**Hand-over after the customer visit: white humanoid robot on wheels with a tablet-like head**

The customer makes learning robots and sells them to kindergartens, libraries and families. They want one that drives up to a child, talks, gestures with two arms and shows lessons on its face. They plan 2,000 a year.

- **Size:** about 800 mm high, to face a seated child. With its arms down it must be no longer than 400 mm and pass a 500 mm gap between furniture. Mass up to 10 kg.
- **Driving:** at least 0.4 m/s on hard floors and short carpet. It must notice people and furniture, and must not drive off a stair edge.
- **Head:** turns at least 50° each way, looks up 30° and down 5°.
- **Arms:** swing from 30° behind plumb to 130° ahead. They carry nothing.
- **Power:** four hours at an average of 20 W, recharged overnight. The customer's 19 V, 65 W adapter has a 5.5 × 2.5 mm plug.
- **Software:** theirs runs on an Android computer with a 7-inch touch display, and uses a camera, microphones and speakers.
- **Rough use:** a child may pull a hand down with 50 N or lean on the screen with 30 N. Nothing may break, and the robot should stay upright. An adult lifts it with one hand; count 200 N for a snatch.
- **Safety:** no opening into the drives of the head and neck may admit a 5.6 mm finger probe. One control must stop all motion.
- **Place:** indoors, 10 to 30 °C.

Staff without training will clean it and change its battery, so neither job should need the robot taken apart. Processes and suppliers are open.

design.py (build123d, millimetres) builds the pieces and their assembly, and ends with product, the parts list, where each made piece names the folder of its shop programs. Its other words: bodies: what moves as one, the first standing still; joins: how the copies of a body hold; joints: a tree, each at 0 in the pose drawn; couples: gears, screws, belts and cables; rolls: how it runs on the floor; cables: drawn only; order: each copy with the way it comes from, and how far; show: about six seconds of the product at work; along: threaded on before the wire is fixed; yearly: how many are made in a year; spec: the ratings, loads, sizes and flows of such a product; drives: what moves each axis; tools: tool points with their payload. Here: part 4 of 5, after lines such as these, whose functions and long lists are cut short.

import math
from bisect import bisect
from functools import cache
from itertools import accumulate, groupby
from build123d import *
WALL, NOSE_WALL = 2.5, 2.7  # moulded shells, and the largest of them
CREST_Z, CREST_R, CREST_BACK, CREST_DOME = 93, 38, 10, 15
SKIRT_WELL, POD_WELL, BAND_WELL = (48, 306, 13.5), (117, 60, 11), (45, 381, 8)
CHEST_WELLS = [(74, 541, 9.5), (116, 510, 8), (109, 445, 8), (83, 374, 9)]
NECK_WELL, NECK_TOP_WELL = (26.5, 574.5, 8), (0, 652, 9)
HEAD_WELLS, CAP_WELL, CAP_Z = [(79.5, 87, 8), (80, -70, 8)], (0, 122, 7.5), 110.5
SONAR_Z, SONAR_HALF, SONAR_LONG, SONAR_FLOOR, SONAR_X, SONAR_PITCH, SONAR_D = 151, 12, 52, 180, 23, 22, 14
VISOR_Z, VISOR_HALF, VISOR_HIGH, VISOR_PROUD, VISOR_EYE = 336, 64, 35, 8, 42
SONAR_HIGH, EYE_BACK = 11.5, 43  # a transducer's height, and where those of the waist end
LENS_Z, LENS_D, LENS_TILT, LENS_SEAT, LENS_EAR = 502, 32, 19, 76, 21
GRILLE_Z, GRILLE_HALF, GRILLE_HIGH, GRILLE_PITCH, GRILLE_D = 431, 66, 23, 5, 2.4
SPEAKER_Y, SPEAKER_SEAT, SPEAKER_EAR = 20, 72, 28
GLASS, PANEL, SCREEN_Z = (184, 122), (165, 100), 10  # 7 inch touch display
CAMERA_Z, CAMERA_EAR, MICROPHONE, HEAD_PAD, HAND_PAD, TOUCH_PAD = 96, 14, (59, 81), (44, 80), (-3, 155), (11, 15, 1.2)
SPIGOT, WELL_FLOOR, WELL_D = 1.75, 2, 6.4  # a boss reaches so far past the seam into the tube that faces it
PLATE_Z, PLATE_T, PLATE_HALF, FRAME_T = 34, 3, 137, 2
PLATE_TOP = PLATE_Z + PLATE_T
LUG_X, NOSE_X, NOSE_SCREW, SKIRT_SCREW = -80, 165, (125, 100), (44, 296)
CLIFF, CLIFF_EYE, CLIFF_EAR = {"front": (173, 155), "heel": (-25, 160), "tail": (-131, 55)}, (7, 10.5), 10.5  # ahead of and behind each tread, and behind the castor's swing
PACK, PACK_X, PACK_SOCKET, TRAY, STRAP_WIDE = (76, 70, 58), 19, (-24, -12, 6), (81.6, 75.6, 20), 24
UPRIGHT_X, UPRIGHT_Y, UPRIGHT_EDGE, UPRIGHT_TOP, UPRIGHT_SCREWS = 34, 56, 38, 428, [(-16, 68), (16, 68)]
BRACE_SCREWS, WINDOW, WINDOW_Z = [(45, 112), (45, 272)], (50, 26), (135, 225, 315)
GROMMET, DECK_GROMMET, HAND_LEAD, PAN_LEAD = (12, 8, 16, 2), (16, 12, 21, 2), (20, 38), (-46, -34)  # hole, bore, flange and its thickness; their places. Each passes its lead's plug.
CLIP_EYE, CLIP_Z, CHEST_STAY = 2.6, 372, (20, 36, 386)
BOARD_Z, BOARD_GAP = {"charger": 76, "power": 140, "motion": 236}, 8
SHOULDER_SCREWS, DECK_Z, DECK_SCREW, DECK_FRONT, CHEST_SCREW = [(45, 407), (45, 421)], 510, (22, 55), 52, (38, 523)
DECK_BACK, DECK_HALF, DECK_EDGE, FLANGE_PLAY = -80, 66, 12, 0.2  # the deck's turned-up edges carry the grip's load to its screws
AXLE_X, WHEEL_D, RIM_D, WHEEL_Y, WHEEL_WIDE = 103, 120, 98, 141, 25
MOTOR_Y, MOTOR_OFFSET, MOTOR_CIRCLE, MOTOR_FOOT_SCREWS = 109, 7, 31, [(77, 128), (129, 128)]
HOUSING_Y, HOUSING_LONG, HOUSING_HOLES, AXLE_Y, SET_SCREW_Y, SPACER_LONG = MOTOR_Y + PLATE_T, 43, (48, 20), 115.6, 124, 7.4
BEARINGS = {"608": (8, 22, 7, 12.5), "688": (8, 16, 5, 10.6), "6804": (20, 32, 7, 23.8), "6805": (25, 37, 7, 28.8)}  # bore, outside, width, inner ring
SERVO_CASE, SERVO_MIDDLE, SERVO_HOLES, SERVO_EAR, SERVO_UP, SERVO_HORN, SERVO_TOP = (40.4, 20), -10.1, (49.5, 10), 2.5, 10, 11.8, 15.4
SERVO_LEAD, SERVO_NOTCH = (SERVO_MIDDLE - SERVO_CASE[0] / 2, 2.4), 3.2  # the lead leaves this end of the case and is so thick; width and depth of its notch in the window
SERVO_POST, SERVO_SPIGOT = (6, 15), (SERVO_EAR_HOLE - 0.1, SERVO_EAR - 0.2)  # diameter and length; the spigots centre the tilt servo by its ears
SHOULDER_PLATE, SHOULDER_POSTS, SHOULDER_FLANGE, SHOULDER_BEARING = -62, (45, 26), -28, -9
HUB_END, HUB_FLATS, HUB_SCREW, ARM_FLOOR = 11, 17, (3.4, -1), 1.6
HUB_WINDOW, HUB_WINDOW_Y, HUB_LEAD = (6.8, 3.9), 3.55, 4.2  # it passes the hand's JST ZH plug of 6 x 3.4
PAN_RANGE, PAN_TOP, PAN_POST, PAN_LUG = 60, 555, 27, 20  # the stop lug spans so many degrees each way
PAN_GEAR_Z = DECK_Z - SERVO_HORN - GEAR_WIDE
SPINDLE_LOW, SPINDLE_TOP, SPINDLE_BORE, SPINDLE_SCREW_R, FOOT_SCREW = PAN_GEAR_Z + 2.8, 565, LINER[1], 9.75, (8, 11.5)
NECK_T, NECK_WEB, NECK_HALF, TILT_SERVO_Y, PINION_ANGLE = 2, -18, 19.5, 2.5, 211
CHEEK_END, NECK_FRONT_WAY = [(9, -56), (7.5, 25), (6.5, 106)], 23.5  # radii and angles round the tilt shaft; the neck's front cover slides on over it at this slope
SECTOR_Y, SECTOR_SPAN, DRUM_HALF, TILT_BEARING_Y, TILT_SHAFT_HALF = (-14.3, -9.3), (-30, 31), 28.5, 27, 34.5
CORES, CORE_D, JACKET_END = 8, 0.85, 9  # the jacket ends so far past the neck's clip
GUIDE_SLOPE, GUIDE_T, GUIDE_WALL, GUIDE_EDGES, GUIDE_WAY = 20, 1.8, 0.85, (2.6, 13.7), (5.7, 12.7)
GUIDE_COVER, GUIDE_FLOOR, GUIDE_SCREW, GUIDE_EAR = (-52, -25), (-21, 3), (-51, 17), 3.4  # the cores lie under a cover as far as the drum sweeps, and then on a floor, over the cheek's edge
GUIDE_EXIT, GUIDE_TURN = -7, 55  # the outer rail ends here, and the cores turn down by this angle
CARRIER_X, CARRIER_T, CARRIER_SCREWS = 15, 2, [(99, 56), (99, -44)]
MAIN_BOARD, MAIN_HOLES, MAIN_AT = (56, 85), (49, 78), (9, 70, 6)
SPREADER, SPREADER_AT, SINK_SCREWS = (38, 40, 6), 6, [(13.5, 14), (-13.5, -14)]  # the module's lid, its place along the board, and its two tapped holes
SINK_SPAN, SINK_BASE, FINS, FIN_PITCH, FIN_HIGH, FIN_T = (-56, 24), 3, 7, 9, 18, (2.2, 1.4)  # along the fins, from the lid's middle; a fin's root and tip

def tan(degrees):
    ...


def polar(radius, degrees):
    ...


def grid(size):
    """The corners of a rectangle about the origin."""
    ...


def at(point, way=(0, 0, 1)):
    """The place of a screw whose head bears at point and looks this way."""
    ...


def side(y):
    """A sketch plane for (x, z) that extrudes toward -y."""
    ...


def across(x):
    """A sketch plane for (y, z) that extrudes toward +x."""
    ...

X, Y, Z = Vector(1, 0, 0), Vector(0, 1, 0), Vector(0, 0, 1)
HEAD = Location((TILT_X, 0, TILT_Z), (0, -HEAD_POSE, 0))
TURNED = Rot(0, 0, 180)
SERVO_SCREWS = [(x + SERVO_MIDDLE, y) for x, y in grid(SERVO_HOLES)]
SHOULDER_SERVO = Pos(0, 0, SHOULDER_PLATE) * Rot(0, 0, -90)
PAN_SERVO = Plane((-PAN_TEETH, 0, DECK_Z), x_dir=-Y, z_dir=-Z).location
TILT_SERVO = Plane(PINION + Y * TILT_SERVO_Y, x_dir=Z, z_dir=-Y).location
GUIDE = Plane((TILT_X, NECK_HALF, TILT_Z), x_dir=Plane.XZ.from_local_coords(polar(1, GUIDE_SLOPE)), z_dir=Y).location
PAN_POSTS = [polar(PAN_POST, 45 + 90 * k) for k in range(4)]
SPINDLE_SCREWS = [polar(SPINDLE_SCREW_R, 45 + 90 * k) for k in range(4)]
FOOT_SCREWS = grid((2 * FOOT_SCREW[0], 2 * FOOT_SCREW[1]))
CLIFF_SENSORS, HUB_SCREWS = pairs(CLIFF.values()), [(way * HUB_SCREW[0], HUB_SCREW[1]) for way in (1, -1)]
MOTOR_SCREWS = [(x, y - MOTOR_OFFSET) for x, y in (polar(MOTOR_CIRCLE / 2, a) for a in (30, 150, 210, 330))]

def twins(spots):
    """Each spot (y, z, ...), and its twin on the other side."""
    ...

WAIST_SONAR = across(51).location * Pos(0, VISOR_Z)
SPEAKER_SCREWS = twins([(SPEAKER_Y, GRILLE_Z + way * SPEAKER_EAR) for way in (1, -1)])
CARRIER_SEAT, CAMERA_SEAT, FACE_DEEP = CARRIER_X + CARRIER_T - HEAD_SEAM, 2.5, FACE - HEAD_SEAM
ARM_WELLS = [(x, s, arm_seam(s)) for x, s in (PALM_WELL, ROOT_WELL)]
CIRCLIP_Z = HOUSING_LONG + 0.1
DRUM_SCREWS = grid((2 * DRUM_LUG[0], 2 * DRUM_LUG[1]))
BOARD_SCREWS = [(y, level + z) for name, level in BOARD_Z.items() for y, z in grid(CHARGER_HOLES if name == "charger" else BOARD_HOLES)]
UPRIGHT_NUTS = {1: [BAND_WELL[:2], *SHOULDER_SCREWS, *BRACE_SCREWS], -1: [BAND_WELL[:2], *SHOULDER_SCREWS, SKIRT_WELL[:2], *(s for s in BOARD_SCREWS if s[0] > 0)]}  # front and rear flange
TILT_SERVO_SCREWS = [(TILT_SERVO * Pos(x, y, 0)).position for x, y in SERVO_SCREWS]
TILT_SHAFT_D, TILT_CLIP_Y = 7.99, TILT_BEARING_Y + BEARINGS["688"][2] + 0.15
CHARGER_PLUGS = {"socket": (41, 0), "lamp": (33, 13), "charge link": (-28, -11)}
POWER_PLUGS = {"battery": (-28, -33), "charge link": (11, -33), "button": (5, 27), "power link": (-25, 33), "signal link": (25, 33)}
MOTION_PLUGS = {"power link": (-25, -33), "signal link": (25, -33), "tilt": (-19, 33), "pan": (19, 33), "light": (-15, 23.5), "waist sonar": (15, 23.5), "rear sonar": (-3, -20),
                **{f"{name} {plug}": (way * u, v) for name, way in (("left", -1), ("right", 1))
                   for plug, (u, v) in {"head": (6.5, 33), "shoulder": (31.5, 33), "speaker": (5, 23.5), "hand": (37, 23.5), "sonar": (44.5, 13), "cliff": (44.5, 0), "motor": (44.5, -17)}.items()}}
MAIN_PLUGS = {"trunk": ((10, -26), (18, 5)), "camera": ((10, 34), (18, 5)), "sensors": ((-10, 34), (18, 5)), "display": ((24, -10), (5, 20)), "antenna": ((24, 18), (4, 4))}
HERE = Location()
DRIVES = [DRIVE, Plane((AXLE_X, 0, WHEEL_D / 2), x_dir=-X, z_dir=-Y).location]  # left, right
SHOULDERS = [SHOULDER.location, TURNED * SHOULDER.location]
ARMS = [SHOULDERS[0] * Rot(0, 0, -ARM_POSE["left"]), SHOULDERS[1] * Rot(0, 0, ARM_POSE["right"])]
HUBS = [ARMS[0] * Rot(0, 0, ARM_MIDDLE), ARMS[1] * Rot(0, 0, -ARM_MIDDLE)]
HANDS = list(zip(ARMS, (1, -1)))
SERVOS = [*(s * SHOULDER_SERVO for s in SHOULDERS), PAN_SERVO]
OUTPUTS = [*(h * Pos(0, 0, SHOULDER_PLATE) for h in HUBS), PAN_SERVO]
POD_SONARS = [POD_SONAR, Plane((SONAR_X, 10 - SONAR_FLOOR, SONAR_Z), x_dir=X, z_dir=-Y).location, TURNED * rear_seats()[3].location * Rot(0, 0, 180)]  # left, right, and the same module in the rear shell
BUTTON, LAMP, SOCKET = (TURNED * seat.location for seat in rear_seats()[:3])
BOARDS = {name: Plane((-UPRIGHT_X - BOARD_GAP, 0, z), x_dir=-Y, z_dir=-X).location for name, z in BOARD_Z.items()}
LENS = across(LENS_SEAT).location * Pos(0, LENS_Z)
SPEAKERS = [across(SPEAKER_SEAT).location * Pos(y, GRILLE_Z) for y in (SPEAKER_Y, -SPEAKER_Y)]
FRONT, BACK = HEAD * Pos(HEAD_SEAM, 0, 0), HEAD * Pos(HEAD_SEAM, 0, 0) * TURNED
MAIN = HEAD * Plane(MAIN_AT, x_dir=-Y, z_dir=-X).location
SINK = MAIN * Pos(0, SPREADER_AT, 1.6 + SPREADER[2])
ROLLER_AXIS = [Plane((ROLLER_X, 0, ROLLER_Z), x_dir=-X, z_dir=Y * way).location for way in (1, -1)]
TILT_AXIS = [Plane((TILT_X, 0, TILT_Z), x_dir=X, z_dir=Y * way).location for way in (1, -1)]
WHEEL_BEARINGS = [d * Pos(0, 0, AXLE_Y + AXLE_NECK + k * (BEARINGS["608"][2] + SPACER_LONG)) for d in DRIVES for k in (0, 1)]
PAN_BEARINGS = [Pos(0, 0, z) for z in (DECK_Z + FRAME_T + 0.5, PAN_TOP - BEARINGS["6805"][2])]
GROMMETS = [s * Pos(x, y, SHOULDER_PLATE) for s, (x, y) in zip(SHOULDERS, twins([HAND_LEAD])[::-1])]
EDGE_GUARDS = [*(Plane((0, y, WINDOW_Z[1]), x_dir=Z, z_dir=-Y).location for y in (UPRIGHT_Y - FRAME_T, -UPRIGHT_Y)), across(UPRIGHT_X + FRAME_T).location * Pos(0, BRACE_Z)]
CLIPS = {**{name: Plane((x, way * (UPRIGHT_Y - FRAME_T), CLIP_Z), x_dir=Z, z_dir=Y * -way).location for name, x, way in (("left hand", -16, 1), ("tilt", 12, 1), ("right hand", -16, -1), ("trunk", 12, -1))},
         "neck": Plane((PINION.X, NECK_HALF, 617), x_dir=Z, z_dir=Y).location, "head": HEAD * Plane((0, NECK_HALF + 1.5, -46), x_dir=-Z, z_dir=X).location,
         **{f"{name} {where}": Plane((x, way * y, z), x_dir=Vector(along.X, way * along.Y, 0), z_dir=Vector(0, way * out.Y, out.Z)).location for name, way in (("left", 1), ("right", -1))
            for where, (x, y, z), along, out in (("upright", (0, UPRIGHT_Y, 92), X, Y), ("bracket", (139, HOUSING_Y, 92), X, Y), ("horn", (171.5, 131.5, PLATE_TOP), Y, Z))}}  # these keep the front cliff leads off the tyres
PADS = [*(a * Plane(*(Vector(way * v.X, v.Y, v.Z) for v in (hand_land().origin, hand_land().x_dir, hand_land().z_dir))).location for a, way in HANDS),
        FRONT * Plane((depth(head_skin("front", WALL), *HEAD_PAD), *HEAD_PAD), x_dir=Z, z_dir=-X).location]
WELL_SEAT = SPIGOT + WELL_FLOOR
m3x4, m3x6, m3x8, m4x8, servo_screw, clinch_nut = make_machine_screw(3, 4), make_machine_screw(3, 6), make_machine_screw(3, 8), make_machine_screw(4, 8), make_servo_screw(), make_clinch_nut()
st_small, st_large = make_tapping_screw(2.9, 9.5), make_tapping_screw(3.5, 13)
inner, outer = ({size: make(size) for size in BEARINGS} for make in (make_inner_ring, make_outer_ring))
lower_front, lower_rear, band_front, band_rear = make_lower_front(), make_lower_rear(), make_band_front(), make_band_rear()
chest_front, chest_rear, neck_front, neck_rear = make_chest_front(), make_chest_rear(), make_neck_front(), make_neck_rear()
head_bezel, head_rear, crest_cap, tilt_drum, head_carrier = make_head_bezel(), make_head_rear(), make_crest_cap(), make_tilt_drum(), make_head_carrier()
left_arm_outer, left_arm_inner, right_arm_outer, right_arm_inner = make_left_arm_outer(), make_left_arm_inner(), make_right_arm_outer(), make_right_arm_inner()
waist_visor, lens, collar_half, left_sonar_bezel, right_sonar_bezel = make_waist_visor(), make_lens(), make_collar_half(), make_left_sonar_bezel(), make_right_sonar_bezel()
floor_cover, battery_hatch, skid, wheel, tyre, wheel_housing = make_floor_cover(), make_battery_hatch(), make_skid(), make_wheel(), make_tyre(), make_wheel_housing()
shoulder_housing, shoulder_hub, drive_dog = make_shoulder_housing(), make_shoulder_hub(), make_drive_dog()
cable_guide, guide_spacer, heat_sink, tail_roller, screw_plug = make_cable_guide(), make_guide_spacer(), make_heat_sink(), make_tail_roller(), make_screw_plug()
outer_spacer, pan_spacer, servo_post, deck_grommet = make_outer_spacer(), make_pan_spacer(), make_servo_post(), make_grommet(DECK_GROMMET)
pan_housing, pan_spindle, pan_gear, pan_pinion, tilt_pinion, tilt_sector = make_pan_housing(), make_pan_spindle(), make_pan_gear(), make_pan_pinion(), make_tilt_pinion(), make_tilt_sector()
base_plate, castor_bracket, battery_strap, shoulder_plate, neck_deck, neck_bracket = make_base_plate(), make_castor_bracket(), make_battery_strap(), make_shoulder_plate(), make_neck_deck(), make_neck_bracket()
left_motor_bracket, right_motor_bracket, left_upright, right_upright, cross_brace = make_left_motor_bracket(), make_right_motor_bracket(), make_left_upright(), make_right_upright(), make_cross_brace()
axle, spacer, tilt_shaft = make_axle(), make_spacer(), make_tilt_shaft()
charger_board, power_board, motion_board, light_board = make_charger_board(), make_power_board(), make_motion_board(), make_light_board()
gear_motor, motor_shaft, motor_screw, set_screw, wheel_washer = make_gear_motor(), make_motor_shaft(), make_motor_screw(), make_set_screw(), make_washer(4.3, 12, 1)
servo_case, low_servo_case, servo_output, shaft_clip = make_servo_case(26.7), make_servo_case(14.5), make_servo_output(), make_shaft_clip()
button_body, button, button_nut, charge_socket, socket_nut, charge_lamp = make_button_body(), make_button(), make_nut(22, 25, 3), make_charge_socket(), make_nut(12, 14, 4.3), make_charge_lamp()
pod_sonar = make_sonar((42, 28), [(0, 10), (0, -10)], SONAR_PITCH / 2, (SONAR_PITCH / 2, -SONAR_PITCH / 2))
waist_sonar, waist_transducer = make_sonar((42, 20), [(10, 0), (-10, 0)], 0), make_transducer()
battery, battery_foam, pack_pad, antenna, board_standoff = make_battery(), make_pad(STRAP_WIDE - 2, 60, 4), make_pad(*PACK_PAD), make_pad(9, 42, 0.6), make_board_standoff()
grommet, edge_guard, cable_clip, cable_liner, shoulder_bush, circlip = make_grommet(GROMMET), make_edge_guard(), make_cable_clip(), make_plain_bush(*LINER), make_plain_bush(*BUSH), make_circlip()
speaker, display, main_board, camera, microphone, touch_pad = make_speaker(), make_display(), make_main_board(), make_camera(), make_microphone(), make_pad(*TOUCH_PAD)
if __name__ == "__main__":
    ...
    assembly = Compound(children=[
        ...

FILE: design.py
        *[d * Pos(0, 0, MOTOR_Y) * gear_motor for d in DRIVES],  # Wheel motor
        *[d * Pos(0, 0, MOTOR_Y) * motor_shaft for d in DRIVES],  # Wheel motor shaft
        *[d * Pos(x, y, HOUSING_Y - 0.09) * motor_screw for d in DRIVES for x, y in MOTOR_SCREWS],  # Motor screw with thread lock
        *[d * Pos(0, 0, HOUSING_Y) * wheel_housing for d in DRIVES],  # Wheel housing
        *[d * Pos(x, y, HOUSING_Y + 3.5) * m3x8 for d in DRIVES for x, y in grid(HOUSING_HOLES)],  # Wheel housing screw with thread lock
        *[d * Pos(0, 0, AXLE_Y) * axle for d in DRIVES],  # Axle
        *[d * at((0, -6.5, SET_SCREW_Y), -Y) * set_screw for d in DRIVES],  # Axle set screw with thread lock
        *[place * inner["608"] for place in WHEEL_BEARINGS],  # Wheel bearing inner ring
        *[place * outer["608"] for place in WHEEL_BEARINGS],  # Wheel bearing outer ring
        *[d * Pos(0, 0, HOUSING_Y + CIRCLIP_Z + 0.05) * circlip for d in DRIVES],  # Wheel circlip
        *[place * spacer for place in [*(b * Pos(0, 0, BEARINGS["608"][2]) for b in WHEEL_BEARINGS[::2]), TILT_AXIS[1] * Pos(0, 0, NECK_HALF + 0.05)]],  # Spacer
        *[b * Pos(0, 0, BEARINGS["608"][2]) * outer_spacer for b in WHEEL_BEARINGS[::2]],  # Outer spacer
        *[d * Pos(0, 0, WHEEL_Y) * wheel for d in DRIVES],  # Wheel
        *[d * Pos(0, 0, WHEEL_Y) * tyre for d in DRIVES],  # Tyre
        *[d * Pos(0, 0, WHEEL_Y + WHEEL_WIDE) * wheel_washer for d in DRIVES],  # Wheel washer
        *[d * Pos(0, 0, WHEEL_Y + WHEEL_WIDE + 1) * m4x8 for d in DRIVES],  # Wheel screw with thread lock
        HERE * left_upright,  # Left upright-1
        HERE * right_upright,  # Right upright-1
        *[at((end * (UPRIGHT_X - FRAME_T), way * y, z), X * -end) * clinch_nut for way in (1, -1) for end in (1, -1) for y, z in UPRIGHT_NUTS[end]],  # Upright nut
        *[at((x, way * y, PLATE_TOP + FRAME_T)) * m3x6 for way in (1, -1) for x, y in UPRIGHT_SCREWS],  # Upright screw
        HERE * cross_brace,  # Cross brace-1
        *[place * edge_guard for place in EDGE_GUARDS],  # Edge guard
        *[place * cable_clip for place in CLIPS.values()],  # Cable clip
        *[at((UPRIGHT_X + FRAME_T, y, z), X) * m3x6 for y, z in twins(BRACE_SCREWS)],  # Brace screw
        *[at((-UPRIGHT_X, y, z), -X) * board_standoff for y, z in BOARD_SCREWS],  # Board standoff
        BOARDS["charger"] * charger_board,  # Charger board-1
        BOARDS["power"] * power_board,  # Power board-1
        BOARDS["motion"] * motion_board,  # Motion board-1
        *[at((-UPRIGHT_X - BOARD_GAP - 1.6, y, z), -X) * m3x6 for y, z in BOARD_SCREWS],  # Board screw
        *[place * shoulder_plate for place in (HERE, TURNED)],  # Shoulder plate
        *[at((end * (UPRIGHT_X + FLANGE_PLAY + FRAME_T), way * y, z), X * end) * m3x6 for way in (1, -1) for end in (1, -1) for y, z in SHOULDER_SCREWS],  # Shoulder plate screw
        *[place * grommet for place in GROMMETS],  # Grommet
        Pos(*PAN_LEAD, DECK_Z + FRAME_T) * deck_grommet,  # Deck grommet-1
        *[place * at((x, y, -FRAME_T), -Z) * clinch_nut for place in SERVOS for x, y in SERVO_SCREWS],  # Servo nut
        *[at((end * DECK_SCREW[0], way * DECK_SCREW[1], DECK_Z - FRAME_T), -Z) * clinch_nut for way in (1, -1) for end in (1, -1)],  # Deck nut
        *[place * servo_case for place in SERVOS],  # Servo
        *[place * servo_output for place in OUTPUTS],  # Servo output
        *[place * Pos(x, y, SERVO_EAR) * servo_screw for place in (*SERVOS, TILT_SERVO) for x, y in SERVO_SCREWS],  # Servo screw
        *[place * Pos(0, 0, SERVO_HORN + 5) * m3x6 for place in (*OUTPUTS, TILT_SERVO)],  # Spline screw with thread lock
        *[place * Pos(0, 0, SERVO_HORN) * drive_dog for place in OUTPUTS[:2]],  # Drive dog
        *[s * shoulder_housing for s in SHOULDERS],  # Shoulder housing
        *[s * at((x, y, SHOULDER_PLATE - FRAME_T), -Z) * st_small for s in SHOULDERS for x, y in grid(SHOULDER_POSTS)],  # Shoulder housing screw
        *[s * at((0, 0, SHOULDER_FLANGE), -Z) * shoulder_bush for s in SHOULDERS],  # Shoulder bush
        *[s * Pos(0, 0, SHOULDER_BEARING) * inner["6804"] for s in SHOULDERS],  # Shoulder bearing inner ring
        *[s * Pos(0, 0, SHOULDER_BEARING) * outer["6804"] for s in SHOULDERS],  # Shoulder bearing outer ring
        *[h * shoulder_hub for h in HUBS],  # Shoulder hub
        *[h * at((x, y, HUB_END - 3), -Z) * st_small for h in HUBS for x, y in HUB_SCREWS],  # Hub screw
        ARMS[0] * left_arm_outer,  # Left arm outer-1
        ARMS[0] * left_arm_inner,  # Left arm inner-1
        ARMS[1] * right_arm_outer,  # Right arm outer-1
        ARMS[1] * right_arm_inner,  # Right arm inner-1
        *[a * at((way * x, s, z - 1.5 - WELL_FLOOR), -Z) * st_small for a, way in HANDS for x, s, z in ARM_WELLS],  # Arm screw
        *[place * touch_pad for place in PADS],  # Touch pad
        HERE * neck_deck,  # Neck deck-1
        *[at((x, y, DECK_Z + FRAME_T)) * m3x6 for x, y in grid((2 * DECK_SCREW[0], 2 * DECK_SCREW[1]))],  # Deck screw
        Pos(0, 0, DECK_Z + FRAME_T) * pan_housing,  # Pan housing-1
        *[at((x, y, DECK_Z), -Z) * st_small for x, y in PAN_POSTS],  # Pan housing screw
        *[place * inner["6805"] for place in PAN_BEARINGS],  # Pan bearing inner ring
        *[place * outer["6805"] for place in PAN_BEARINGS],  # Pan bearing outer ring
        PAN_BEARINGS[0] * Pos(0, 0, BEARINGS["6805"][2]) * pan_spacer,  # Pan spacer-1
        Pos(0, 0, SPINDLE_LOW) * pan_spindle,  # Pan spindle-1
        Pos(0, 0, PAN_GEAR_Z) * pan_gear,  # Pan gear-1
        *[at((x, y, PAN_GEAR_Z), -Z) * m3x8 for x, y in SPINDLE_SCREWS],  # Pan gear screw with thread lock
        PAN_SERVO * Pos(0, 0, SERVO_HORN) * pan_pinion,  # Pan pinion-1
        *[place * collar_half for place in (HERE, TURNED)],  # Collar half
        *[at((x, y, PAN_TOP + WALL)) * st_small for x, y in PAN_POSTS],  # Collar screw
        HERE * neck_bracket,  # Neck bracket-1
        at((NECK_WEB + NECK_T, *NECK_TOP_WELL[:2]), X) * clinch_nut,  # Neck nut-1
        *[at((x, y, SPINDLE_TOP + NECK_T)) * m3x8 for x, y in FOOT_SCREWS],  # Neck bracket screw with thread lock
        Pos(0, 0, SPINDLE_TOP + NECK_T) * cable_liner,  # Cable liner-1
        TILT_SERVO * low_servo_case,  # Tilt servo-1
        TILT_SERVO * servo_output,  # Tilt servo output-1
        TILT_SERVO * Pos(0, 0, SERVO_HORN) * tilt_pinion,  # Tilt pinion-1
        *[TILT_SERVO * Pos(x, y, -SERVO_POST[1]) * servo_post for x, y in SERVO_SCREWS],  # Servo post
        *[at((s.X, NECK_HALF, s.Z), Y) * m3x6 for s in TILT_SERVO_SCREWS],  # Standoff screw
        GUIDE * cable_guide,  # Cable guide-1
        GUIDE * Pos(*GUIDE_SCREW, GUIDE_T) * m3x4,  # Guide screw with thread lock-1
        GUIDE * Pos(0, 0, GUIDE_T + 0.05) * guide_spacer,  # Guide spacer-1
        HERE * neck_front,  # Neck front-1
        TURNED * neck_rear,  # Neck rear-1
        *[at((-WELL_SEAT, y, z), -X) * st_small for y, z, _ in twins([NECK_WELL])],  # Neck screw
        at((NECK_WEB - WELL_FLOOR, *NECK_TOP_WELL[:2]), -X) * m3x6,  # Neck top screw-1
        HEAD * tilt_drum,  # Tilt drum-1
        HEAD * side(SECTOR_Y[1]).location * tilt_sector,  # Tilt sector-1
        *[place * tilt_shaft for place in (TILT_AXIS[0], ROLLER_AXIS[0])],  # Tilt shaft
        *[a * Pos(0, 0, TILT_BEARING_Y) * inner["688"] for a in TILT_AXIS],  # Tilt bearing inner ring
        *[a * Pos(0, 0, TILT_BEARING_Y) * outer["688"] for a in TILT_AXIS],  # Tilt bearing outer ring
        *[a * Pos(0, 0, TILT_CLIP_Y + 0.02) * Rot(0, 0, 180) * shaft_clip for a in (*TILT_AXIS, *ROLLER_AXIS)],  # Shaft clip
        HEAD * head_carrier,  # Head carrier-1
        *[HEAD * at((-WALL, y, z), -X) * st_small for y, z in DRUM_SCREWS],  # Drum screw
        *[HEAD * at((CARRIER_X, y, z), -X) * st_small for y, z in twins(CARRIER_SCREWS)],  # Carrier screw
        MAIN * main_board,  # Main board-1
        *[MAIN * Pos(x, y, 1.6) * st_small for x, y in grid(MAIN_HOLES)],  # Main board screw
        SINK * heat_sink,  # Heat sink-1
        *[SINK * Pos(x, y, SINK_BASE) * m3x8 for x, y in SINK_SCREWS],  # Heat sink screw
        HEAD * across(CARRIER_X - 0.6).location * Pos(-78, 28) * antenna,  # Antenna-1
        FRONT * head_bezel,  # Head bezel-1
        FRONT * across(FACE_DEEP - 1.35).location * Pos(0, SCREEN_Z) * display,  # Display-1
        FRONT * across(CAMERA_SEAT).location * Pos(0, CAMERA_Z) * camera,  # Camera-1
        *[FRONT * at((CAMERA_SEAT - 1, y, CAMERA_Z), -X) * st_small for y in (CAMERA_EAR, -CAMERA_EAR)],  # Camera screw
        *[FRONT * at((6.8, y, z), X) * microphone for y, z in twins([MICROPHONE])],  # Microphone
        BACK * head_rear,  # Head rear-1
        BACK * crest_cap,  # Crest cap-1
        *[BACK * at((WELL_SEAT, y, z), X) * st_small for y, z, _ in twins(HEAD_WELLS)],  # Head screw
        BACK * at((WELL_SEAT, *CAP_WELL[:2]), X) * st_small,  # Crest screw-1
        BACK * at((CREST_BACK, *CAP_WELL[:2]), X) * screw_plug,  # Screw plug-1
        HERE * band_front,  # Band front-1
        TURNED * band_rear,  # Band rear-1
        *[at((end * (UPRIGHT_X + WELL_FLOOR), y, z), X * end) * m3x6 for end in (1, -1) for y, z, _ in twins([BAND_WELL])],  # Band screw
        HERE * waist_visor,  # Waist visor-1
        WAIST_SONAR * waist_sonar,  # Waist sonar-1
        *[WAIST_SONAR * at((x, 0, -1.6), -Z) * st_small for x in (10, -10)],  # Waist sonar screw
        *[at((EYE_BACK, y, VISOR_Z), X) * waist_transducer for y in (VISOR_EYE, -VISOR_EYE)],  # Waist transducer
        HERE * lower_front,  # Lower front-1
        *[at((x, y, z), -X) * st_large for x, spot in ((NOSE_X - PLATE_T, NOSE_SCREW), (UPRIGHT_X - FRAME_T, SKIRT_SCREW)) for y, z in twins([spot])],  # Lower front screw
        HERE * left_sonar_bezel,  # Left sonar bezel-1
        HERE * right_sonar_bezel,  # Right sonar bezel-1
        *[place * pod_sonar for place in POD_SONARS],  # Pod sonar
        *[place * at((0, y, -1.6), -Z) * st_small for place in POD_SONARS for y in (10, -10)],  # Pod sonar screw
        TURNED * lower_rear,  # Lower rear-1
        *[at((x - WELL_FLOOR, y, z), -X) * m3x8 for x, spot in ((-UPRIGHT_X, SKIRT_WELL), (LUG_X, POD_WELL)) for y, z, _ in twins([spot])],  # Lower rear screw
        BUTTON * button_body,  # Power button body-1
        BUTTON * button,  # Power button-1
        BUTTON * Pos(0, 0, -WALL - 3) * button_nut,  # Power button nut-1
        SOCKET * charge_socket,  # Charge socket-1
        SOCKET * Pos(0, 0, -WALL - 4.3) * socket_nut,  # Charge socket nut-1
        LAMP * charge_lamp,  # Charge lamp-1
        HERE * chest_front,  # Chest front-1
        *[at((DECK_FRONT - FRAME_T, y, z), -X) * st_large for y, z in twins([CHEST_SCREW])],  # Chest front screw
        LENS * lens,  # Lens-1
        LENS * Pos(0, 0, -3.1) * light_board,  # Light board-1
        *[LENS * at((x, 0, -3.1), -Z) * st_small for x in (LENS_EAR, -LENS_EAR)],  # Lens screw
        *[place * speaker for place in SPEAKERS],  # Speaker
        *[at((SPEAKER_SEAT - 2, y, z), -X) * st_small for y, z in SPEAKER_SCREWS],  # Speaker screw
        TURNED * chest_rear,  # Chest rear-1
        *[at((-WELL_SEAT, y, z), -X) * st_small for y, z, _ in twins(CHEST_WELLS)],  # Chest screw
    ])


# ---- The product ----

def made(material, finish, *names, **more):
    return {name: {"folder": name.lower().replace(" ", "_"), "material": material, "finish": finish, **more} for name in names}


def bought(what, *names, **more):
    return {name: {"bought": what, **more} for name in names}


def thread(d, pitch, start, end, male=False):
    return {"male": male, "d": d, "pitch": pitch, "from": list(start), "to": list(end)}


def copies(name, *numbers):
    return [f"{name}-{k}" for k in numbers or (1,)]


def some(name, count, group=0):
    """The copies of one group, where each group has count of them."""
    return copies(name, *range(group * count + 1, (group + 1) * count + 1))


def rings(name, k):
    return [f"{name} bearing inner ring-{k}", f"{name} bearing outer ring-{k}"]


def listed(vector):
    return [round(v, 4) + 0.0 for v in Vector(vector)]


def spot(place, *point):
    """A point of a placed piece."""
    return listed((place * Pos(*point)).position)


def way_of(place, *direction):
    return Vector(spot(place, *direction)) - place.position


def put(names, way, travel, **more):
    return {"put": [names] if isinstance(names, str) else names, "from": listed(Vector(way).normalized()), "travel": travel, **more}


def group(name, first, *steps):
    return {"group": name, "steps": [{"put": [first] if isinstance(first, str) else first}, *steps]}


def clip(name):
    return f"Cable clip-{list(CLIPS).index(name) + 1}"


def hinge(name, on, moves, point, axis, span=None):
    return {"name": name, "type": "hinge", "on": on, "moves": moves, "at": listed(point), "axis": listed(axis), **({"range": span} if span else {})}


SIDES = ["left", "right"]
OUT = [way_of(s, 0, 0, 1) for s in SHOULDERS]
AHEAD = way_of(HEAD, 1, 0, 0)
UPRIGHT_NUT_COUNT = sum(map(len, UPRIGHT_NUTS.values()))


def wheel_steps(k):
    """One wheel drive, built aside and screwed to the base plate."""
    name, n, out = SIDES[k], k + 1, Y * (1 - 2 * k)
    return [group(f"{name} axle", f"Axle-{n}", put(rings("Wheel", 2 * n - 1), out, 35), put([f"Spacer-{n}", f"Outer spacer-{n}"], out, 30), put(rings("Wheel", 2 * n), out, 20)),
            group(f"{name} bearings", f"Wheel housing-{n}", put(f"@{name} axle", out, 50), put(f"Wheel circlip-{n}", out, 15)),
            group(f"{name} wheel", f"Wheel-{n}", {"put": [f"Tyre-{n}"], "in_place": "poured"}),  # the tyre is pressed and cured on the wheel
            group(f"{name} drive", f"{name.title()} motor bracket-1", put(clip(f"{name} bracket"), out, 8), put([f"Wheel motor-{n}", f"Wheel motor shaft-{n}"], -out, 25), put(some("Motor screw with thread lock", 4, k), out, 10),
                  put(f"@{name} bearings", out, 25), put(some("Wheel housing screw with thread lock", 4, k), out, 45), put(f"Axle set screw with thread lock-{n}", Z, 25)),
            put(f"@{name} drive", Z, 60), put(some("Motor bracket screw with thread lock", 2, k), Z, 50),
            put(f"@{name} wheel", out, 30), put(f"Wheel washer-{n}", out, 5), put(f"Wheel screw with thread lock-{n}", out, 12)]


def upright_steps(k):
    name, out, nuts, front = SIDES[k], Y * (1 - 2 * k), some("Upright nut", UPRIGHT_NUT_COUNT, k), len(UPRIGHT_NUTS[1])
    return [group(f"{name} upright", f"{name.title()} upright-1", put(nuts[:front], -X, 5), put(nuts[front:], X, 5), put(f"Edge guard-{k + 1}", out, 6), put(some("Cable clip", 2, k), -out, 20),
                  put(clip(f"{name} upright"), out, 22)),
            put(f"@{name} upright", Z, 70)]


def shoulder_steps(k):
    """One arm with its shoulder, built aside and screwed to its upright."""
    name, n, out = SIDES[k], k + 1, OUT[k]
    return [group(f"{name} arm", f"{name.title()} arm outer-1", put(f"Touch pad-{n}", -out, 40), put(f"{name.title()} arm inner-1", -out, 110), put(some("Arm screw", 2, k), -out, 50)),
            group(f"{name} hub", f"Shoulder housing-{n}", put(f"Shoulder bush-{n}", -out, 55), put(rings("Shoulder", n), out, 12), put(f"Shoulder hub-{n}", -out, 80),
                  put(f"@{name} arm", out, 20), put(some("Hub screw", 2, k), -out, 75)),
            group(f"{name} shoulder", f"Shoulder plate-{n}", put(some("Servo nut", 4, k), -out, 5), put(some("Deck nut", 2, k), -Z, 4), put(f"Grommet-{n}", out, 8),
                  put([f"Servo-{n}", f"Servo output-{n}"], out, 30), put(some("Servo screw", 4, k), out, 20), put(f"Drive dog-{n}", out, 8),
                  put(f"Spline screw with thread lock-{n}", out, 18), put(f"@{name} hub", out, 35), put(some("Shoulder housing screw", 4, k), -out, 35)),
            put(f"@{name} shoulder", Y * (1 - 2 * k), 50), put(some("Shoulder plate screw", 2, 2 * k), X, 10), put(some("Shoulder plate screw", 2, 2 * k + 1), -X, 10)]


def tilt_bearing_steps(k):
    out = Y * (1 - 2 * k)
    return [put(("Guide spacer-1", "Spacer-3")[k], out, 25), put(rings("Tilt", k + 1), out, 15), put(f"Shaft clip-{k + 1}", X, 25)]


ORDER = [
    {"put": ["Base plate-1"]},
    group("castor", "Castor bracket-1", put(["Castor mount-1", "Castor hood-1", *copies("Castor wheel", 1, 2)], -Z, 35), put("Castor nut-1", Z, 20)),
    put("@castor", Z, 45), put(some("Castor bracket screw", 4), Z, 20),
    put("Tail roller-1", -Z, 20), put("Tilt shaft-2", Y, 75), put(some("Shaft clip", 2, 1), -X, 15),
    put(some("Skid", 4), -Z, 10), put(some("Skid screw", 4), -Z, 30), put([clip(f"{name} horn") for name in SIDES], Z, 10),
    put(some("Cliff sensor", 6), Z, 12), put(some("Cliff sensor screw", 6), Z, 12),
    group("strap", "Battery strap-1", put("Battery foam-1", -Z, 65)), put("@strap", Z, 10), put(some("Strap screw", 2), Z, 12),
    *wheel_steps(0), *wheel_steps(1),
    *upright_steps(0), *upright_steps(1), put(some("Upright screw", 4), Z, 15), put("Cross brace-1", X, 10), put(some("Brace screw", 4), X, 10), put("Edge guard-3", X, 6),
    put(some("Board standoff", len(BOARD_SCREWS)), -X, 10), put(["Charger board-1", "Power board-1", "Motion board-1"], -X, 10), put(some("Board screw", len(BOARD_SCREWS)), -X, 10),
    *shoulder_steps(0), *shoulder_steps(1),
    group("pan bearings", "Pan housing-1", put(rings("Pan", 1), -Z, 10), put("Pan spacer-1", Z, 40), put(rings("Pan", 2), Z, 10), put("Pan spindle-1", Z, 65)),  # the press backs up the lower inner ring

    group("pan", "Neck deck-1", put(some("Servo nut", 4, 2), Z, 5), put("Deck grommet-1", Z, 8), put("@pan bearings", Z, 40), put(some("Pan housing screw", 4), -Z, 25), put(["Servo-3", "Servo output-3"], -Z, 30), put(some("Servo screw", 4, 2), -Z, 20),
          put("Pan gear-1", -Z, 22), put(some("Pan gear screw with thread lock", 4), -Z, 12), put("Pan pinion-1", -Z, 10), put("Spline screw with thread lock-3", -Z, 10)),
    put("@pan", Z, 25), put(some("Deck screw", 4), Z, 12),
    put(some("Collar half", 2), Z, 15), put(some("Collar screw", 4), Z, 22),
    group("neck bracket", "Neck bracket-1", put("Neck nut-1", X, 5), put(clip("neck"), Y, 8)),
    put("@neck bracket", Z, 10), put("Cable liner-1", Z, 12), put(some("Neck bracket screw with thread lock", 4), Z, 12),
    group("tilt servo", ["Tilt servo-1", "Tilt servo output-1"], put(some("Servo post", 4), Y, 18), put(some("Servo screw", 4, 3), -Y, 15), put("Tilt pinion-1", -Y, 8), put("Spline screw with thread lock-4", -Y, 10)),
    put("@tilt servo", Z, 80), put(some("Standoff screw", 4), Y, 10),
    put("Cable guide-1", Y, 8), put("Guide screw with thread lock-1", Y, 8),  # the trunk is threaded first, and its cores are laid in the guide
    put("Neck front-1", Plane.XZ.from_local_coords(polar(1, NECK_FRONT_WAY)), 75),
    group("drum", "Tilt drum-1", put("Tilt sector-1", AHEAD, 55), put(clip("head"), AHEAD, 20)), put("@drum", AHEAD, 60),
    put("Tilt shaft-1", Y, 75), *tilt_bearing_steps(0), *tilt_bearing_steps(1),
    group("face", "Head bezel-1", put("Display-1", AHEAD, 12), put("Camera-1", -AHEAD, 18), put(some("Camera screw", 2), -AHEAD, 12), put(some("Microphone", 2), -AHEAD, 12),
          put("Touch pad-3", -AHEAD, 14), put("Head carrier-1", -AHEAD, 8), put(some("Carrier screw", 4), -AHEAD, 25),
          put("Main board-1", -AHEAD, 12), put(some("Main board screw", 4), -AHEAD, 20), put("Antenna-1", -AHEAD, 18)),
    put("@face", AHEAD, 25), put(some("Drum screw", 4), -AHEAD, 14),
    put("Heat sink-1", -AHEAD, 45), put(some("Heat sink screw", 2), -AHEAD, 30),  # the trunk is plugged in first
    put("Head rear-1", -AHEAD, 90), put("Crest cap-1", -AHEAD, 45), put([*some("Head screw", 4), "Crest screw-1"], -AHEAD, 45), put("Screw plug-1", -AHEAD, 8),
    put("Neck rear-1", -X, 40), put([*some("Neck screw", 2), "Neck top screw-1"], -X, 40),
    group("band", "Band front-1", put("Waist visor-1", X, 25), put("Waist sonar-1", -X, 65), put(some("Waist sonar screw", 2), -X, 60), put(some("Waist transducer", 2), -X, 55)),
    put("@band", X, 80), put(some("Band screw", 2, 0), X, 35),
    group("left sonar", "Left sonar bezel-1", put("Pod sonar-1", -Y, 15), put(some("Pod sonar screw", 2, 0), -Y, 15)),
    group("right sonar", "Right sonar bezel-1", put("Pod sonar-2", Y, 15), put(some("Pod sonar screw", 2, 1), Y, 15)),
    group("lower front", "Lower front-1", put("@left sonar", -X, 60), put("@right sonar", -X, 60)),
    put("@lower front", X, 190), put(some("Lower front screw", 4), -X, 20),
    group("chest front", "Chest front-1", put("Lens-1", -X, 30), put("Light board-1", -X, 15), put(some("Lens screw", 2), -X, 15), put(some("Speaker", 2), -X, 20), put(some("Speaker screw", 4), -X, 30)),
    put("@chest front", X, 110), put(some("Chest front screw", 2), -X, 16),  # all leads of the front shells are plugged in now, from the open back
    put("Band rear-1", -X, 80), put(some("Band screw", 2, 1), -X, 35),
    group("lower rear", "Lower rear-1", put(["Power button body-1", "Power button-1"], way_of(BUTTON, 0, 0, 1), 45), put("Power button nut-1", way_of(BUTTON, 0, 0, -1), 40),
          put("Charge socket-1", -X, 25), put("Charge socket nut-1", X, 22), put("Charge lamp-1", X, 12),
          put("Pod sonar-3", X, 30), put(some("Pod sonar screw", 2, 2), X, 15)),
    put("@lower rear", -X, 150), put(some("Lower rear screw", 4), -X, 55),
    put("Chest rear-1", -X, 90), put(some("Chest screw", 8), -X, 60),
    put("Floor cover-1", -Z, 40), put(some("Floor cover screw", 6), -Z, 12),
    group("pack", "Battery-1", *[put(f"Pack pad-{n}", way, 5) for n, way in enumerate((X, Y, -X, -Y), 1)]), put("@pack", -Z, 70), put("Battery hatch-1", -Z, 26), put(some("Hatch screw", 2), -Z, 12),
]

SERVO = "serial bus servo standard 60 g, 6 V, 2.5 A, metal gears with slip clutch, encoder on the output, current and temperature limit, 2 N m"
LOW_SERVO = "low-profile serial bus servo 46 g, 6 V, 2 A, metal gears with slip clutch, encoder on the output, current and temperature limit, 1.5 N m"
MOTOR = "gear motor 37 mm, 12 V, 80 rpm, 0.6 N m, 50:1, Hall encoder, suppression capacitors"
CASTOR_UNIT, PUSH_BUTTON, DC_SOCKET = "stem castor with twin wheels of 40, M8 stem, 25 kg", "white latching push button, 22 mm barrel, 2 A", "DC socket 5.5 x 2.5 with M12 nut, 24 V 5 A"
SPLINE_THREAD = [thread(3, 0.5, (0, 0, SERVO_TOP), (0, 0, SERVO_TOP - 5.3))]
WHITE, GREY, BLACK = "white plastic", "#8b8e91 plastic", "black plastic"

PIECES = {
    **made("ABS", WHITE, "Lower front", "Lower rear", "Chest front", "Chest rear", "Head bezel", "Head rear", "Crest cap", "Tilt drum", "Waist visor", "Left sonar bezel", "Right sonar bezel",
           "Left arm outer", "Left arm inner", "Right arm outer", "Right arm inner"),
    **made("ABS", GREY, "Band front", "Band rear", "Neck front", "Neck rear", "Collar half", "Floor cover", "Battery hatch"),
    **made("PC-ABS", BLACK, "Head carrier"),
    **made("PC", "#4fe3e0 plastic", "Lens"),
    **made("PA6-GF30", BLACK, "Wheel housing", "Shoulder housing", "Shoulder hub", "Pan housing"),
    **made("PA6-GF30", "#d8d8d4 plastic", "Wheel"),
    **made("rubber NR", "black rubber", "Tyre"),
    **made("acetal (POM)", WHITE, "Skid", "Drive dog", "Pan pinion", "Pan gear", "Tilt pinion", "Tilt sector"),
    **made("acetal (POM)", BLACK, "Tail roller"),
    **made("PA6", BLACK, "Cable guide"),
    **made("TPE", WHITE, "Screw plug"),
    **made("aluminium 6063-T6", "black anodised aluminium", "Heat sink"),
    **made("steel DC01", "zinc steel", "Base plate", "Left motor bracket", "Right motor bracket", "Battery strap", "Left upright", "Right upright", "Cross brace", "Shoulder plate", "Neck deck"),
    **made("structural steel S355", "zinc steel", "Castor bracket", "Neck bracket"),
    **made("free-cutting steel 11SMnPb30", "blackened steel", "Axle", "Spacer", "Guide spacer", "Tilt shaft"),
    **made("aluminium 6061-T6", "aluminium", "Pan spindle", "Pan spacer", "Outer spacer"),
    **made("brass C360", "brass", "Servo post"),
    **made("FR4", "green", "Charger board", "Power board", "Motion board", "Light board"),
    **bought("ISO7045 M3x6", "Cliff sensor screw", "Strap screw", "Hatch screw", "Floor cover screw", "Board screw", "Shoulder plate screw", "Spline screw with thread lock", "Deck screw",
             "Castor bracket screw", "Upright screw", "Standoff screw", "Neck top screw", "Band screw", "Brace screw"),
    **bought("ISO7045 M3x8", "Wheel housing screw with thread lock", "Motor bracket screw with thread lock", "Pan gear screw with thread lock", "Neck bracket screw with thread lock", "Lower rear screw", "Skid screw",
             "Heat sink screw"),
    **bought("ISO7045 M3x4", "Guide screw with thread lock"),
    **bought("ISO7045 M4x8", "Wheel screw with thread lock"),
    **bought("pan head screw M3 x 8 with captive washer of 7 and thread lock", "Servo screw", material="zinc steel", finish="zinc steel", grams=0.85, threads=[thread(3, 0.5, (0, 0, 0), (0, 0, -7.5), True)]),
    **bought("CLINCH M3", "Upright nut", "Servo nut", "Deck nut", "Neck nut"),
    **bought("TAPPING 2.9x9.5", "Shoulder housing screw", "Hub screw", "Pan housing screw", "Collar screw", "Drum screw", "Carrier screw", "Main board screw", "Waist sonar screw",
             "Pod sonar screw", "Lens screw", "Speaker screw", "Camera screw", "Crest screw"),
    **bought("TAPPING 2.9x9.5", "Arm screw", "Neck screw", "Head screw", "Chest screw", finish="blackened steel"),
    **bought("TAPPING 3.5x13", "Lower front screw", "Chest front screw"),
    **bought("ISO10642 M3x6", "Motor screw with thread lock"), **bought("ISO4026 M4x4", "Axle set screw with thread lock"), **bought("ISO7040 M8", "Castor nut"), **bought("DIN6799 7", "Shaft clip"),
    **bought("LED 3", "Charge lamp"),
    **bought("large or penny washer ISO7093 M4, 12 x 1, zinc steel", "Wheel washer", material="zinc steel", finish="zinc steel", grams=0.8),
    **{f"{name} bearing {ring} ring": {"bought": f"BEARING {size}"} for name, size in (("Wheel", 608), ("Shoulder", 6804), ("Pan", 6805), ("Tilt", 688)) for ring in ("inner", "outer")},
    **bought("brass spacer M3 x 8 with 6 mm stud", "Board standoff", material="brass", finish="brass", grams=1.78,
             threads=[thread(3, 0.5, (0, 0, 0), (0, 0, -6), True), thread(3, 0.5, (0, 0, BOARD_GAP), (0, 0, BOARD_GAP - 6))]),
    **bought(MOTOR, "Wheel motor", material="steel", finish="zinc steel", grams=190, threads=[thread(3, 0.5, (x, y, 0), (x, y, -4.5)) for x, y in MOTOR_SCREWS]),
    **bought(MOTOR, "Wheel motor shaft", material="steel", finish="steel", grams=7),
    **bought(SERVO, "Servo", material="pa6, glass-filled", finish=BLACK, grams=58.8), **bought(SERVO, "Servo output", material="brass", finish="brass", grams=1.2, threads=SPLINE_THREAD),
    **bought(LOW_SERVO, "Tilt servo", material="pa6, glass-filled", finish=BLACK, grams=44.8), **bought(LOW_SERVO, "Tilt servo output", material="brass", finish="brass", grams=1.2, threads=SPLINE_THREAD),
    **bought(CASTOR_UNIT, "Castor mount", material="zinc steel", finish="zinc steel", grams=14.7, threads=[thread(8, 1.25, (0, 0, 0), (0, 0, 15), True)]),
    **bought(CASTOR_UNIT, "Castor hood", material="pa6", finish=BLACK, grams=17.2), **bought(CASTOR_UNIT, "Castor wheel", material="pa6", finish=BLACK, grams=8.7),
    **bought(PUSH_BUTTON, "Power button body", material="PC", finish=WHITE, grams=12, threads=[thread(22, 1, (0, 0, 0), (0, 0, -16), True)]),
    **bought(PUSH_BUTTON, "Power button", material="PC", finish=WHITE, grams=1),
    **bought(PUSH_BUTTON, "Power button nut", material="nickel brass", finish="nickel", grams=5, threads=[thread(22, 1, (0, 0, 0), (0, 0, 3))]),
    **bought(DC_SOCKET, "Charge socket", material="pa6, glass-filled", finish=BLACK, grams=2.6, threads=[thread(12, 1, (0, 0, -14), (0, 0, 0), True)]),
    **bought(DC_SOCKET, "Charge socket nut", material="brass, nickel-plated", finish="nickel", grams=2.1, threads=[thread(12, 1, (0, 0, 0), (0, 0, 4.3))]),
    **bought("lithium-ion battery pack 14.4 V 6.6 Ah, 4S3P, with protection, balancer and thermistor", "Battery", material="lithium cells in PVC sleeve", finish="#2a5caa plastic", grams=600),
    **bought("rubber grommet for a 12 mm hole, 12 x 8, 2 mm panel", "Grommet", material="rubber", finish="black rubber", grams=0.95, flexible=True),
    **bought("rubber grommet for a 16 mm hole, 16 x 12, 2 mm panel", "Deck grommet", material="rubber", finish="black rubber", grams=1.44, flexible=True),
    **bought("flanged plain bush 12 x 14 x 9, flange 20, plastic", "Cable liner", material="plastic", finish=BLACK, grams=0.8),
    **bought("flanged plain bush 25 x 28 x 16.5, flange 35, plastic", "Shoulder bush", material="filled pa6 with solid lubricant", finish="dark grey plastic", grams=3.74),
    **bought("bore circlip DIN 472 22 x 1, groove 23 x 1.1", "Wheel circlip", material="spring steel", finish="blackened spring steel", grams=1, flexible=True),
    **bought("rubber edge guard for a 2 mm panel, cut to length", "Edge guard", material="rubber", finish="black rubber", grams=1.4, flexible=True),
    **bought("self-adhesive nylon cable clip 8 x 12, for cables to 3.5", "Cable clip", material="pa6", finish=BLACK, grams=0.15),
    **bought("self-adhesive foam pad 30 x 7 x 1.6", "Pack pad", material="foam", finish="black rubber", grams=0.1),
    **bought("self-adhesive foam pad 22 x 60 x 4", "Battery foam", material="foam", finish="black rubber", grams=1),
    **bought("ultrasonic range sensor module 40 kHz, 5 V, transducers 22 apart", "Pod sonar", material="FR4", finish=BLACK, grams=9),
    **bought("ultrasonic range sensor board 40 kHz, 5 V, for two transducers on leads", "Waist sonar", material="FR4", finish=BLACK, grams=5),
    **bought("ultrasonic transducer 40 kHz, 14 mm, with lead", "Waist transducer", material="aluminium", finish=BLACK, grams=3),
    **bought("infrared reflective cliff sensor module, 5 V", "Cliff sensor", material="FR4", finish=BLACK, grams=2),
    **bought("capacitive touch sensor module 11 x 15, 5 V", "Touch pad", material="FR4", finish="#b8322a plastic", grams=0.5),
    **bought("boxed speaker 36 x 44 x 20, 4 ohm, 3 W", "Speaker", material="ABS", finish=BLACK, grams=42),
    **bought("7 inch touch display 1024 x 600 with cover glass, 2.5 W", "Display", material="glass", finish="#101418 plastic", grams=190),
    **bought("Android computer module with Wi-Fi and audio amplifier, 9 to 24 V, 6 W, with heat spreader", "Main board", material="FR4", finish="#1f6b3a plastic", grams=75,
             threads=[thread(3, 0.5, (x, y + SPREADER_AT, 1.6 + SPREADER[2]), (x, y + SPREADER_AT, 2.1)) for x, y in SINK_SCREWS]),
    **bought("camera module 5 MP", "Camera", material="FR4", finish=BLACK, grams=4),
    **bought("electret microphone of 6 x 2.7, with lead", "Microphone", material="aluminium", finish="aluminium", grams=0.25),
    **bought("self-adhesive Wi-Fi antenna 9 x 42", "Antenna", material="polyimide", finish=BLACK, grams=0.5),
}


def wheel_body(k):
    n = k + 1
    return [f"{name}-{n}" for name in ("Wheel", "Tyre", "Axle", "Axle set screw with thread lock", "Wheel motor shaft", "Spacer", "Wheel washer", "Wheel screw with thread lock")] + some("Wheel bearing inner ring", 2, k)


def arm_body(k):
    n, name = k + 1, SIDES[k].title()
    return ([f"{name} arm outer-1", f"{name} arm inner-1", *some("Arm screw", 2, k), *some("Hub screw", 2, k)]
            + [f"{piece}-{n}" for piece in ("Shoulder hub", "Shoulder bearing inner ring", "Drive dog", "Servo output", "Spline screw with thread lock", "Touch pad")])


BODIES = {
    "frame": ["Base plate-1"],
    "left wheel": wheel_body(0), "right wheel": wheel_body(1),
    "castor": ["Castor hood-1"], "castor wheel 1": ["Castor wheel-1"], "castor wheel 2": ["Castor wheel-2"], "tail roller": ["Tail roller-1"],
    "left arm": arm_body(0), "right arm": arm_body(1),
    "pan pinion": ["Pan pinion-1", "Servo output-3", "Spline screw with thread lock-3"],
    "neck": ["Pan spindle-1", "Pan spacer-1", "Pan gear-1", "Neck bracket-1", "Cable liner-1", "Neck front-1", "Neck rear-1", "Neck top screw-1", "Neck nut-1", clip("neck"), "Tilt servo-1", "Tilt shaft-1", *some("Pan gear screw with thread lock", 4), *some("Neck bracket screw with thread lock", 4),
             *some("Pan bearing inner ring", 2), *some("Neck screw", 2), *some("Servo post", 4), *some("Standoff screw", 4), *some("Servo screw", 4, 3), *some("Tilt bearing inner ring", 2),
             *some("Shaft clip", 2), "Spacer-3", "Guide spacer-1", "Cable guide-1", "Guide screw with thread lock-1"],
    "tilt pinion": ["Tilt pinion-1", "Tilt servo output-1", "Spline screw with thread lock-4"],
    "head": ["Tilt drum-1", "Tilt sector-1", "Head carrier-1", "Head bezel-1", "Head rear-1", "Crest cap-1", "Display-1", "Main board-1", "Camera-1", "Antenna-1", "Touch pad-3", clip("head"), "Heat sink-1", *some("Heat sink screw", 2),
             *some("Tilt bearing outer ring", 2), *some("Drum screw", 4), *some("Carrier screw", 4), *some("Main board screw", 4), *some("Camera screw", 2), *some("Microphone", 2), *some("Head screw", 4), "Crest screw-1", "Screw plug-1"],
    "button": ["Power button-1"],
}

JOINS = [
    *[[f"Tyre-{n}", f"Wheel-{n}", "overmould"] for n in (1, 2)],
    *[[f"Wheel bearing outer ring-{n}", f"Wheel housing-{(n + 1) // 2}", "press"] for n in (1, 2, 3, 4)],
    *[[f"{piece}-{n}", f"Shoulder housing-{n}", "press"] for n in (1, 2) for piece in ("Shoulder bush", "Shoulder bearing outer ring")],
    *[[f"Pan bearing {ring} ring-{n}", piece, "press"] for n in (1, 2) for ring, piece in (("outer", "Pan housing-1"), ("inner", "Pan spindle-1"))],
    *[[nut, f"{name.title()} upright-1", "press"] for k, name in enumerate(SIDES) for nut in some("Upright nut", UPRIGHT_NUT_COUNT, k)],
    *[[nut, f"Shoulder plate-{k + 1}", "press"] for k in (0, 1) for nut in some("Servo nut", 4, k) + some("Deck nut", 2, k)],
    *[[nut, "Neck deck-1", "press"] for nut in some("Servo nut", 4, 2)], ["Neck nut-1", "Neck bracket-1", "press"],
    *[[f"Cable clip-{n}", f"{piece}-1", "glue"] for n, piece in enumerate(["Left upright"] * 2 + ["Right upright"] * 2 + ["Neck bracket", "Tilt drum"], 1)],
    *[[clip(f"{name} {where}"), f"{piece}-1", "glue"] for name in SIDES for where, piece in (("upright", f"{name.title()} upright"), ("bracket", f"{name.title()} motor bracket"), ("horn", "Base plate"))],
    *[[f"Touch pad-{n}", f"{piece}-1", "glue"] for n, piece in enumerate(("Left arm outer", "Right arm outer", "Head bezel"), 1)],
    *[[f"Tilt bearing outer ring-{n}", "Tilt drum-1", "press"] for n in (1, 2)],
    *[[f"Microphone-{n}", "Head bezel-1", "glue"] for n in (1, 2)], *[[f"Waist transducer-{n}", "Band front-1", "glue"] for n in (1, 2)],
    ["Tilt sector-1", "Tilt drum-1", "press"], ["Screw plug-1", "Crest cap-1", "press"], ["Cable liner-1", "Pan spindle-1", "press"], ["Charge lamp-1", "Lower rear-1", "glue"],
    ["Display-1", "Head bezel-1", "glue"], ["Antenna-1", "Head carrier-1", "glue"], ["Battery foam-1", "Battery strap-1", "glue"], ["Waist visor-1", "Band front-1", "glue"],
    ["Left sonar bezel-1", "Lower front-1", "glue"], ["Right sonar bezel-1", "Lower front-1", "glue"], *[[pad, "Battery-1", "glue"] for pad in some("Pack pad", 4)],
]


def lead(d, *stretches, finish="black rubber"):
    """A cable along corners that are rounded to 3.6 diameters. A stretch is a body and its corners."""
    corners = [(body, Vector(point)) for body, *points in stretches for point in points]
    legs = [b - a for (_, a), (_, b) in zip(corners, corners[1:])]
    cuts = [0, *(3.6 * d * tan(a.get_angle(b) / 2) for a, b in zip(legs, legs[1:])), 0]
    through = []
    for k, leg in enumerate(legs):
        way, share = leg.normalized(), min(1, leg.length / (cuts[k] + cuts[k + 1] + 1e-6))
        ends = [(corners[k][0], corners[k][1] + way * (cuts[k] * share)), (corners[k + 1][0], corners[k + 1][1] - way * (cuts[k + 1] * share))]
        through += [[body, [round(v, 2) for v in point], listed(way)] for body, point in ends[:1 + ((ends[1][1] - ends[0][1]).length > 0.5 or k == len(legs) - 1)]]
    return {"d": d, "finish": finish, "through": through}


def on(place, *points):
    return [spot(place, *p) for p in points]


def plug(board, name, out):
    """Out of a board's plug, and so far straight on."""
    u, v = {"charger": CHARGER_PLUGS, "power": POWER_PLUGS, "motion": MOTION_PLUGS}[board][name]
    return on(BOARDS[board], (u, v, 1.6), (u, v, 1.6 + out))


def riser(name, x, y):
    """From a plug of the motion board over its top edge, and up between the uprights at (x, y)."""
    start, corner = plug("motion", name, 19 if MOTION_PLUGS[name][1] > 30 else 23.5)
    return [start, corner, (corner[0], corner[1] * 0.85, 292), (x, y, 308)]


def clipped(name, before=20, after=20):
    """Straight through a cable clip."""
    return on(CLIPS[name], (-before, 0, CLIP_EYE), (after, 0, CLIP_EYE))


def main_plug(name, dx, dy):
    """A point beside the middle of a plug of the main board."""
    (x, y), _ = MAIN_PLUGS[name]
    return spot(MAIN, x + dx, y + dy, 4.1)


def out_of_servo(place, out, deep=22):
    """Toward the end of a servo's case, from so far out."""
    return on(place, (SERVO_LEAD[0] - out, 0, -deep), (SERVO_LEAD[0], 0, -deep))


def core(k):
    """One of the trunk's cores, from the end of its jacket. It leaves the guide under the tilt shaft, and hangs in a slack bow to the head's clip."""
    share, (a, b) = k - (CORES - 1) / 2, ((n - 1) * CORE_D for n in divmod(k, 3))  # its place in the row, and in the bundle
    y, under, over = sum(GUIDE_WAY) / 2 + share * CORE_D, (GUIDE_T - GUIDE_WALL) / 2, (GUIDE_T + GUIDE_WALL) / 2
    corner = Vector(GUIDE_EXIT + 3.5 - share * CORE_D * tan(GUIDE_TURN / 2), y, over)
    neck = lead(CORE_D, ("neck", *on(CLIPS["neck"], (JACKET_END, a, CLIP_EYE + b), (JACKET_END + 2, a, CLIP_EYE + b)),
                         *on(GUIDE, (GUIDE_COVER[0] - 5 + share * CORE_D / 4, y, under), (GUIDE_COVER[1] + 0.6, y, under), (GUIDE_FLOOR[0] - 0.6, y, over), corner, corner + polar(2.2, GUIDE_TURN))))
    head = lead(CORE_D, ("head", *on(CLIPS["head"], (-6, a, CLIP_EYE + b), (20 + a, a, CLIP_EYE + b)), main_plug("trunk", 2 * share, -46 - a), main_plug("trunk", 2 * share, -2.5)))
    return {**neck, "through": neck["through"] + head["through"]}


def side_leads(k):
    name, way, shoulder = SIDES[k], 1 - 2 * k, SHOULDERS[k]
    flank = lambda *points: [(x, way * y, z) for x, y, z in points]
    arm = lambda *points: on(ARMS[k], *[(way * x, s, z) for x, s, z in points])
    plate = lambda *points: on(shoulder, *[(way * x, y, z) for x, y, z in points])
    return [
        lead(3, ("frame", *plug("motion", f"{name} motor", 20), *flank((-63, 69, 214), (0, 69, 216), (0, 16, 214), (14, 16, 192), (66, 16, 192), (AXLE_X - 14, 16, 78)), *on(DRIVES[k], (0, -18, 26), (0, -18, MOTOR_Y - 65.9)))),
        lead(2, ("frame", *plug("motion", f"{name} sonar", 16), *flank((-58, 68, 240), (-10, 78, 190)), *on(POD_SONARS[k], (SONAR_PITCH / 2, 0, -60), (SONAR_PITCH / 2, 0, -6.6)))),
        *[lead(2, ("frame", *plug("motion", f"{name} cliff", 16), *route, *flank((*CLIFF[where], top), (*CLIFF[where], PLATE_TOP + 7.6)))) for where, top, route in (
            ("front", 55, [*flank((-58, 74, 226), (-28, 66, 130)), *clipped(f"{name} upright"), *flank((84, 98, 95)), *clipped(f"{name} bracket", 30, 12), *flank((170, 116, 68)),
                           *clipped(f"{name} horn", 13, 9.5), *flank((172, 141, 55))]),
            ("heel", 72, flank((-60, 70, 222), (-34, 82, 140), (-25, 140, 100))),
            ("tail", 72, flank((-62, 66, 218), (-68, 80, 130), (-90, 72, 84))))],
        lead(2, ("frame", *riser(f"{name} speaker", 24, way * 10), *flank((24, SPEAKER_Y, GRILLE_Z - 10), (SPEAKER_SEAT - 20, SPEAKER_Y, GRILLE_Z - 10)))),
        lead(SERVO_LEAD[1], ("frame", *riser(f"{name} shoulder", -10, way * 28), *out_of_servo(shoulder * SHOULDER_SERVO, 40))),
        lead(2, ("frame", *riser(f"{name} hand", -22, way * 32), *clipped(f"{name} hand"), *flank((-20, 32, 440)), *plate((-HAND_LEAD[0], HAND_LEAD[1], -72), (-HAND_LEAD[0], HAND_LEAD[1], -48), (14, 40, -48), (15, 24, -48))),
             (f"{name} arm", *on(HUBS[k], (0, 9, -48), (0, 9, -36), (0, HUB_LEAD, -25), (0, HUB_LEAD, 18)), *arm((-14, 19, 26), (-13, 52, 47), (-15, 85, 65), (-10, 122, 80)),
              *on(PADS[k], (0, 0, 16), (0, 0, TOUCH_PAD[2])))),
    ]


# Rails. The pack (14.4 V, 10 A fuse) is charged at 1.5 A to 4.1 V a cell, between 0 and 45 C, from the 19 V socket by a MAX1873T on the charger board, through a fuse of 3 A; a comparator ends the charge at 0.3 A.
# VSYS (12 to 19 V, 1.5 A, fused at 2.5 A) comes from the pack or, ahead of the charger, from the adapter. It feeds the head's computer, through the trunk, and the motion board's 5 V converter (2 A).
# The latching button is the stop button: its contact alone holds the switch in the way from the pack to VMOT (14.4 V, 10 A peak), so letting it out cuts all six drives at once.
# The controller has a second switch in that way, and keeps VSYS on until the computer has shut down. VMOT feeds two 6 V converters of 5 A.
#   wheel motors and their encoders: a DRV8871 each, pulsed to 12 V and limited to 2.6 A, and the controller's counters; motor leads, through the uprights and the brace
#   left shoulder and tilt servos: 6 V A; right shoulder and pan servos: 6 V B; one serial bus sets them and reads angle, current and heat; servo leads, the tilt's through the spindle
#   four sonars, six cliff sensors, two hand pads, chest light: 5 V and a pin of the controller each; the hands' leads run through the hubs
#   speakers: the computer's amplifier, through the trunk and the motion board; display, camera, microphones, head pad, antenna: the computer, within the head
# The charger and its comparator are fed from the socket alone: switched off, the pack feeds only the level divider, 32 uA.
# The trunk ends below in a 4-way PH plug for power and a 4-way ZH plug for sound, which fit only their own sockets and pass the spindle one after the other, after the tilt servo's.
CABLES = [
    lead(4, ("frame", *on(Pos(PACK_X + PACK_SOCKET[0], PACK_SOCKET[1], PLATE_Z + PACK[2]), (0, 0, PACK_SOCKET[2]), (0, 0, 80)), (-29, 24, 172), (-29, 26, 48), (-71, 34, 48),
             *plug("power", "battery", 30)[::-1])),  # the loop lets the pack come out through the hatch before it is unplugged
    # These four hang in loops, so that they are plugged in while the rear shell stands 150 off
    lead(2.5, ("frame", *on(SOCKET, (0, 0, -18.5), (0, 0, -29)), (-74, -3, 104), (-76, -66, 112), (-74, -68, 74), *plug("charger", "socket", 28)[::-1])),
    lead(1.6, ("frame", *on(LAMP, (1.25, 0, -4), (1.25, 0, -14)), (-84, -18, 156), (-86, -18, 68), (-86, -56, 68), (-62, -56, 92), *plug("charger", "lamp", 14)[::-1])),
    lead(1.6, ("frame", spot(BUTTON, 5.5, -1.4, -34), (-62, -26, 180), (-64, -35, 82), (-64, -19, 82), (-61, -17, 150), *plug("power", "button", 17)[::-1])),
    lead(2, ("frame", *on(POD_SONARS[2], (SONAR_PITCH / 2, 0, -6.6), (SONAR_PITCH / 2, 0, -19)), (-52, 19, 125), (-52, 3, 125), *plug("motion", "rear sonar", 8.4)[::-1])),
    lead(3, ("frame", *plug("charger", "charge link", 21), *plug("power", "charge link", 21)[::-1])),
    lead(4, ("frame", *plug("power", "power link", 31), *plug("motion", "power link", 31)[::-1])),
    lead(3, ("frame", *plug("power", "signal link", 21), *plug("motion", "signal link", 21)[::-1])),
    *side_leads(0), *side_leads(1),
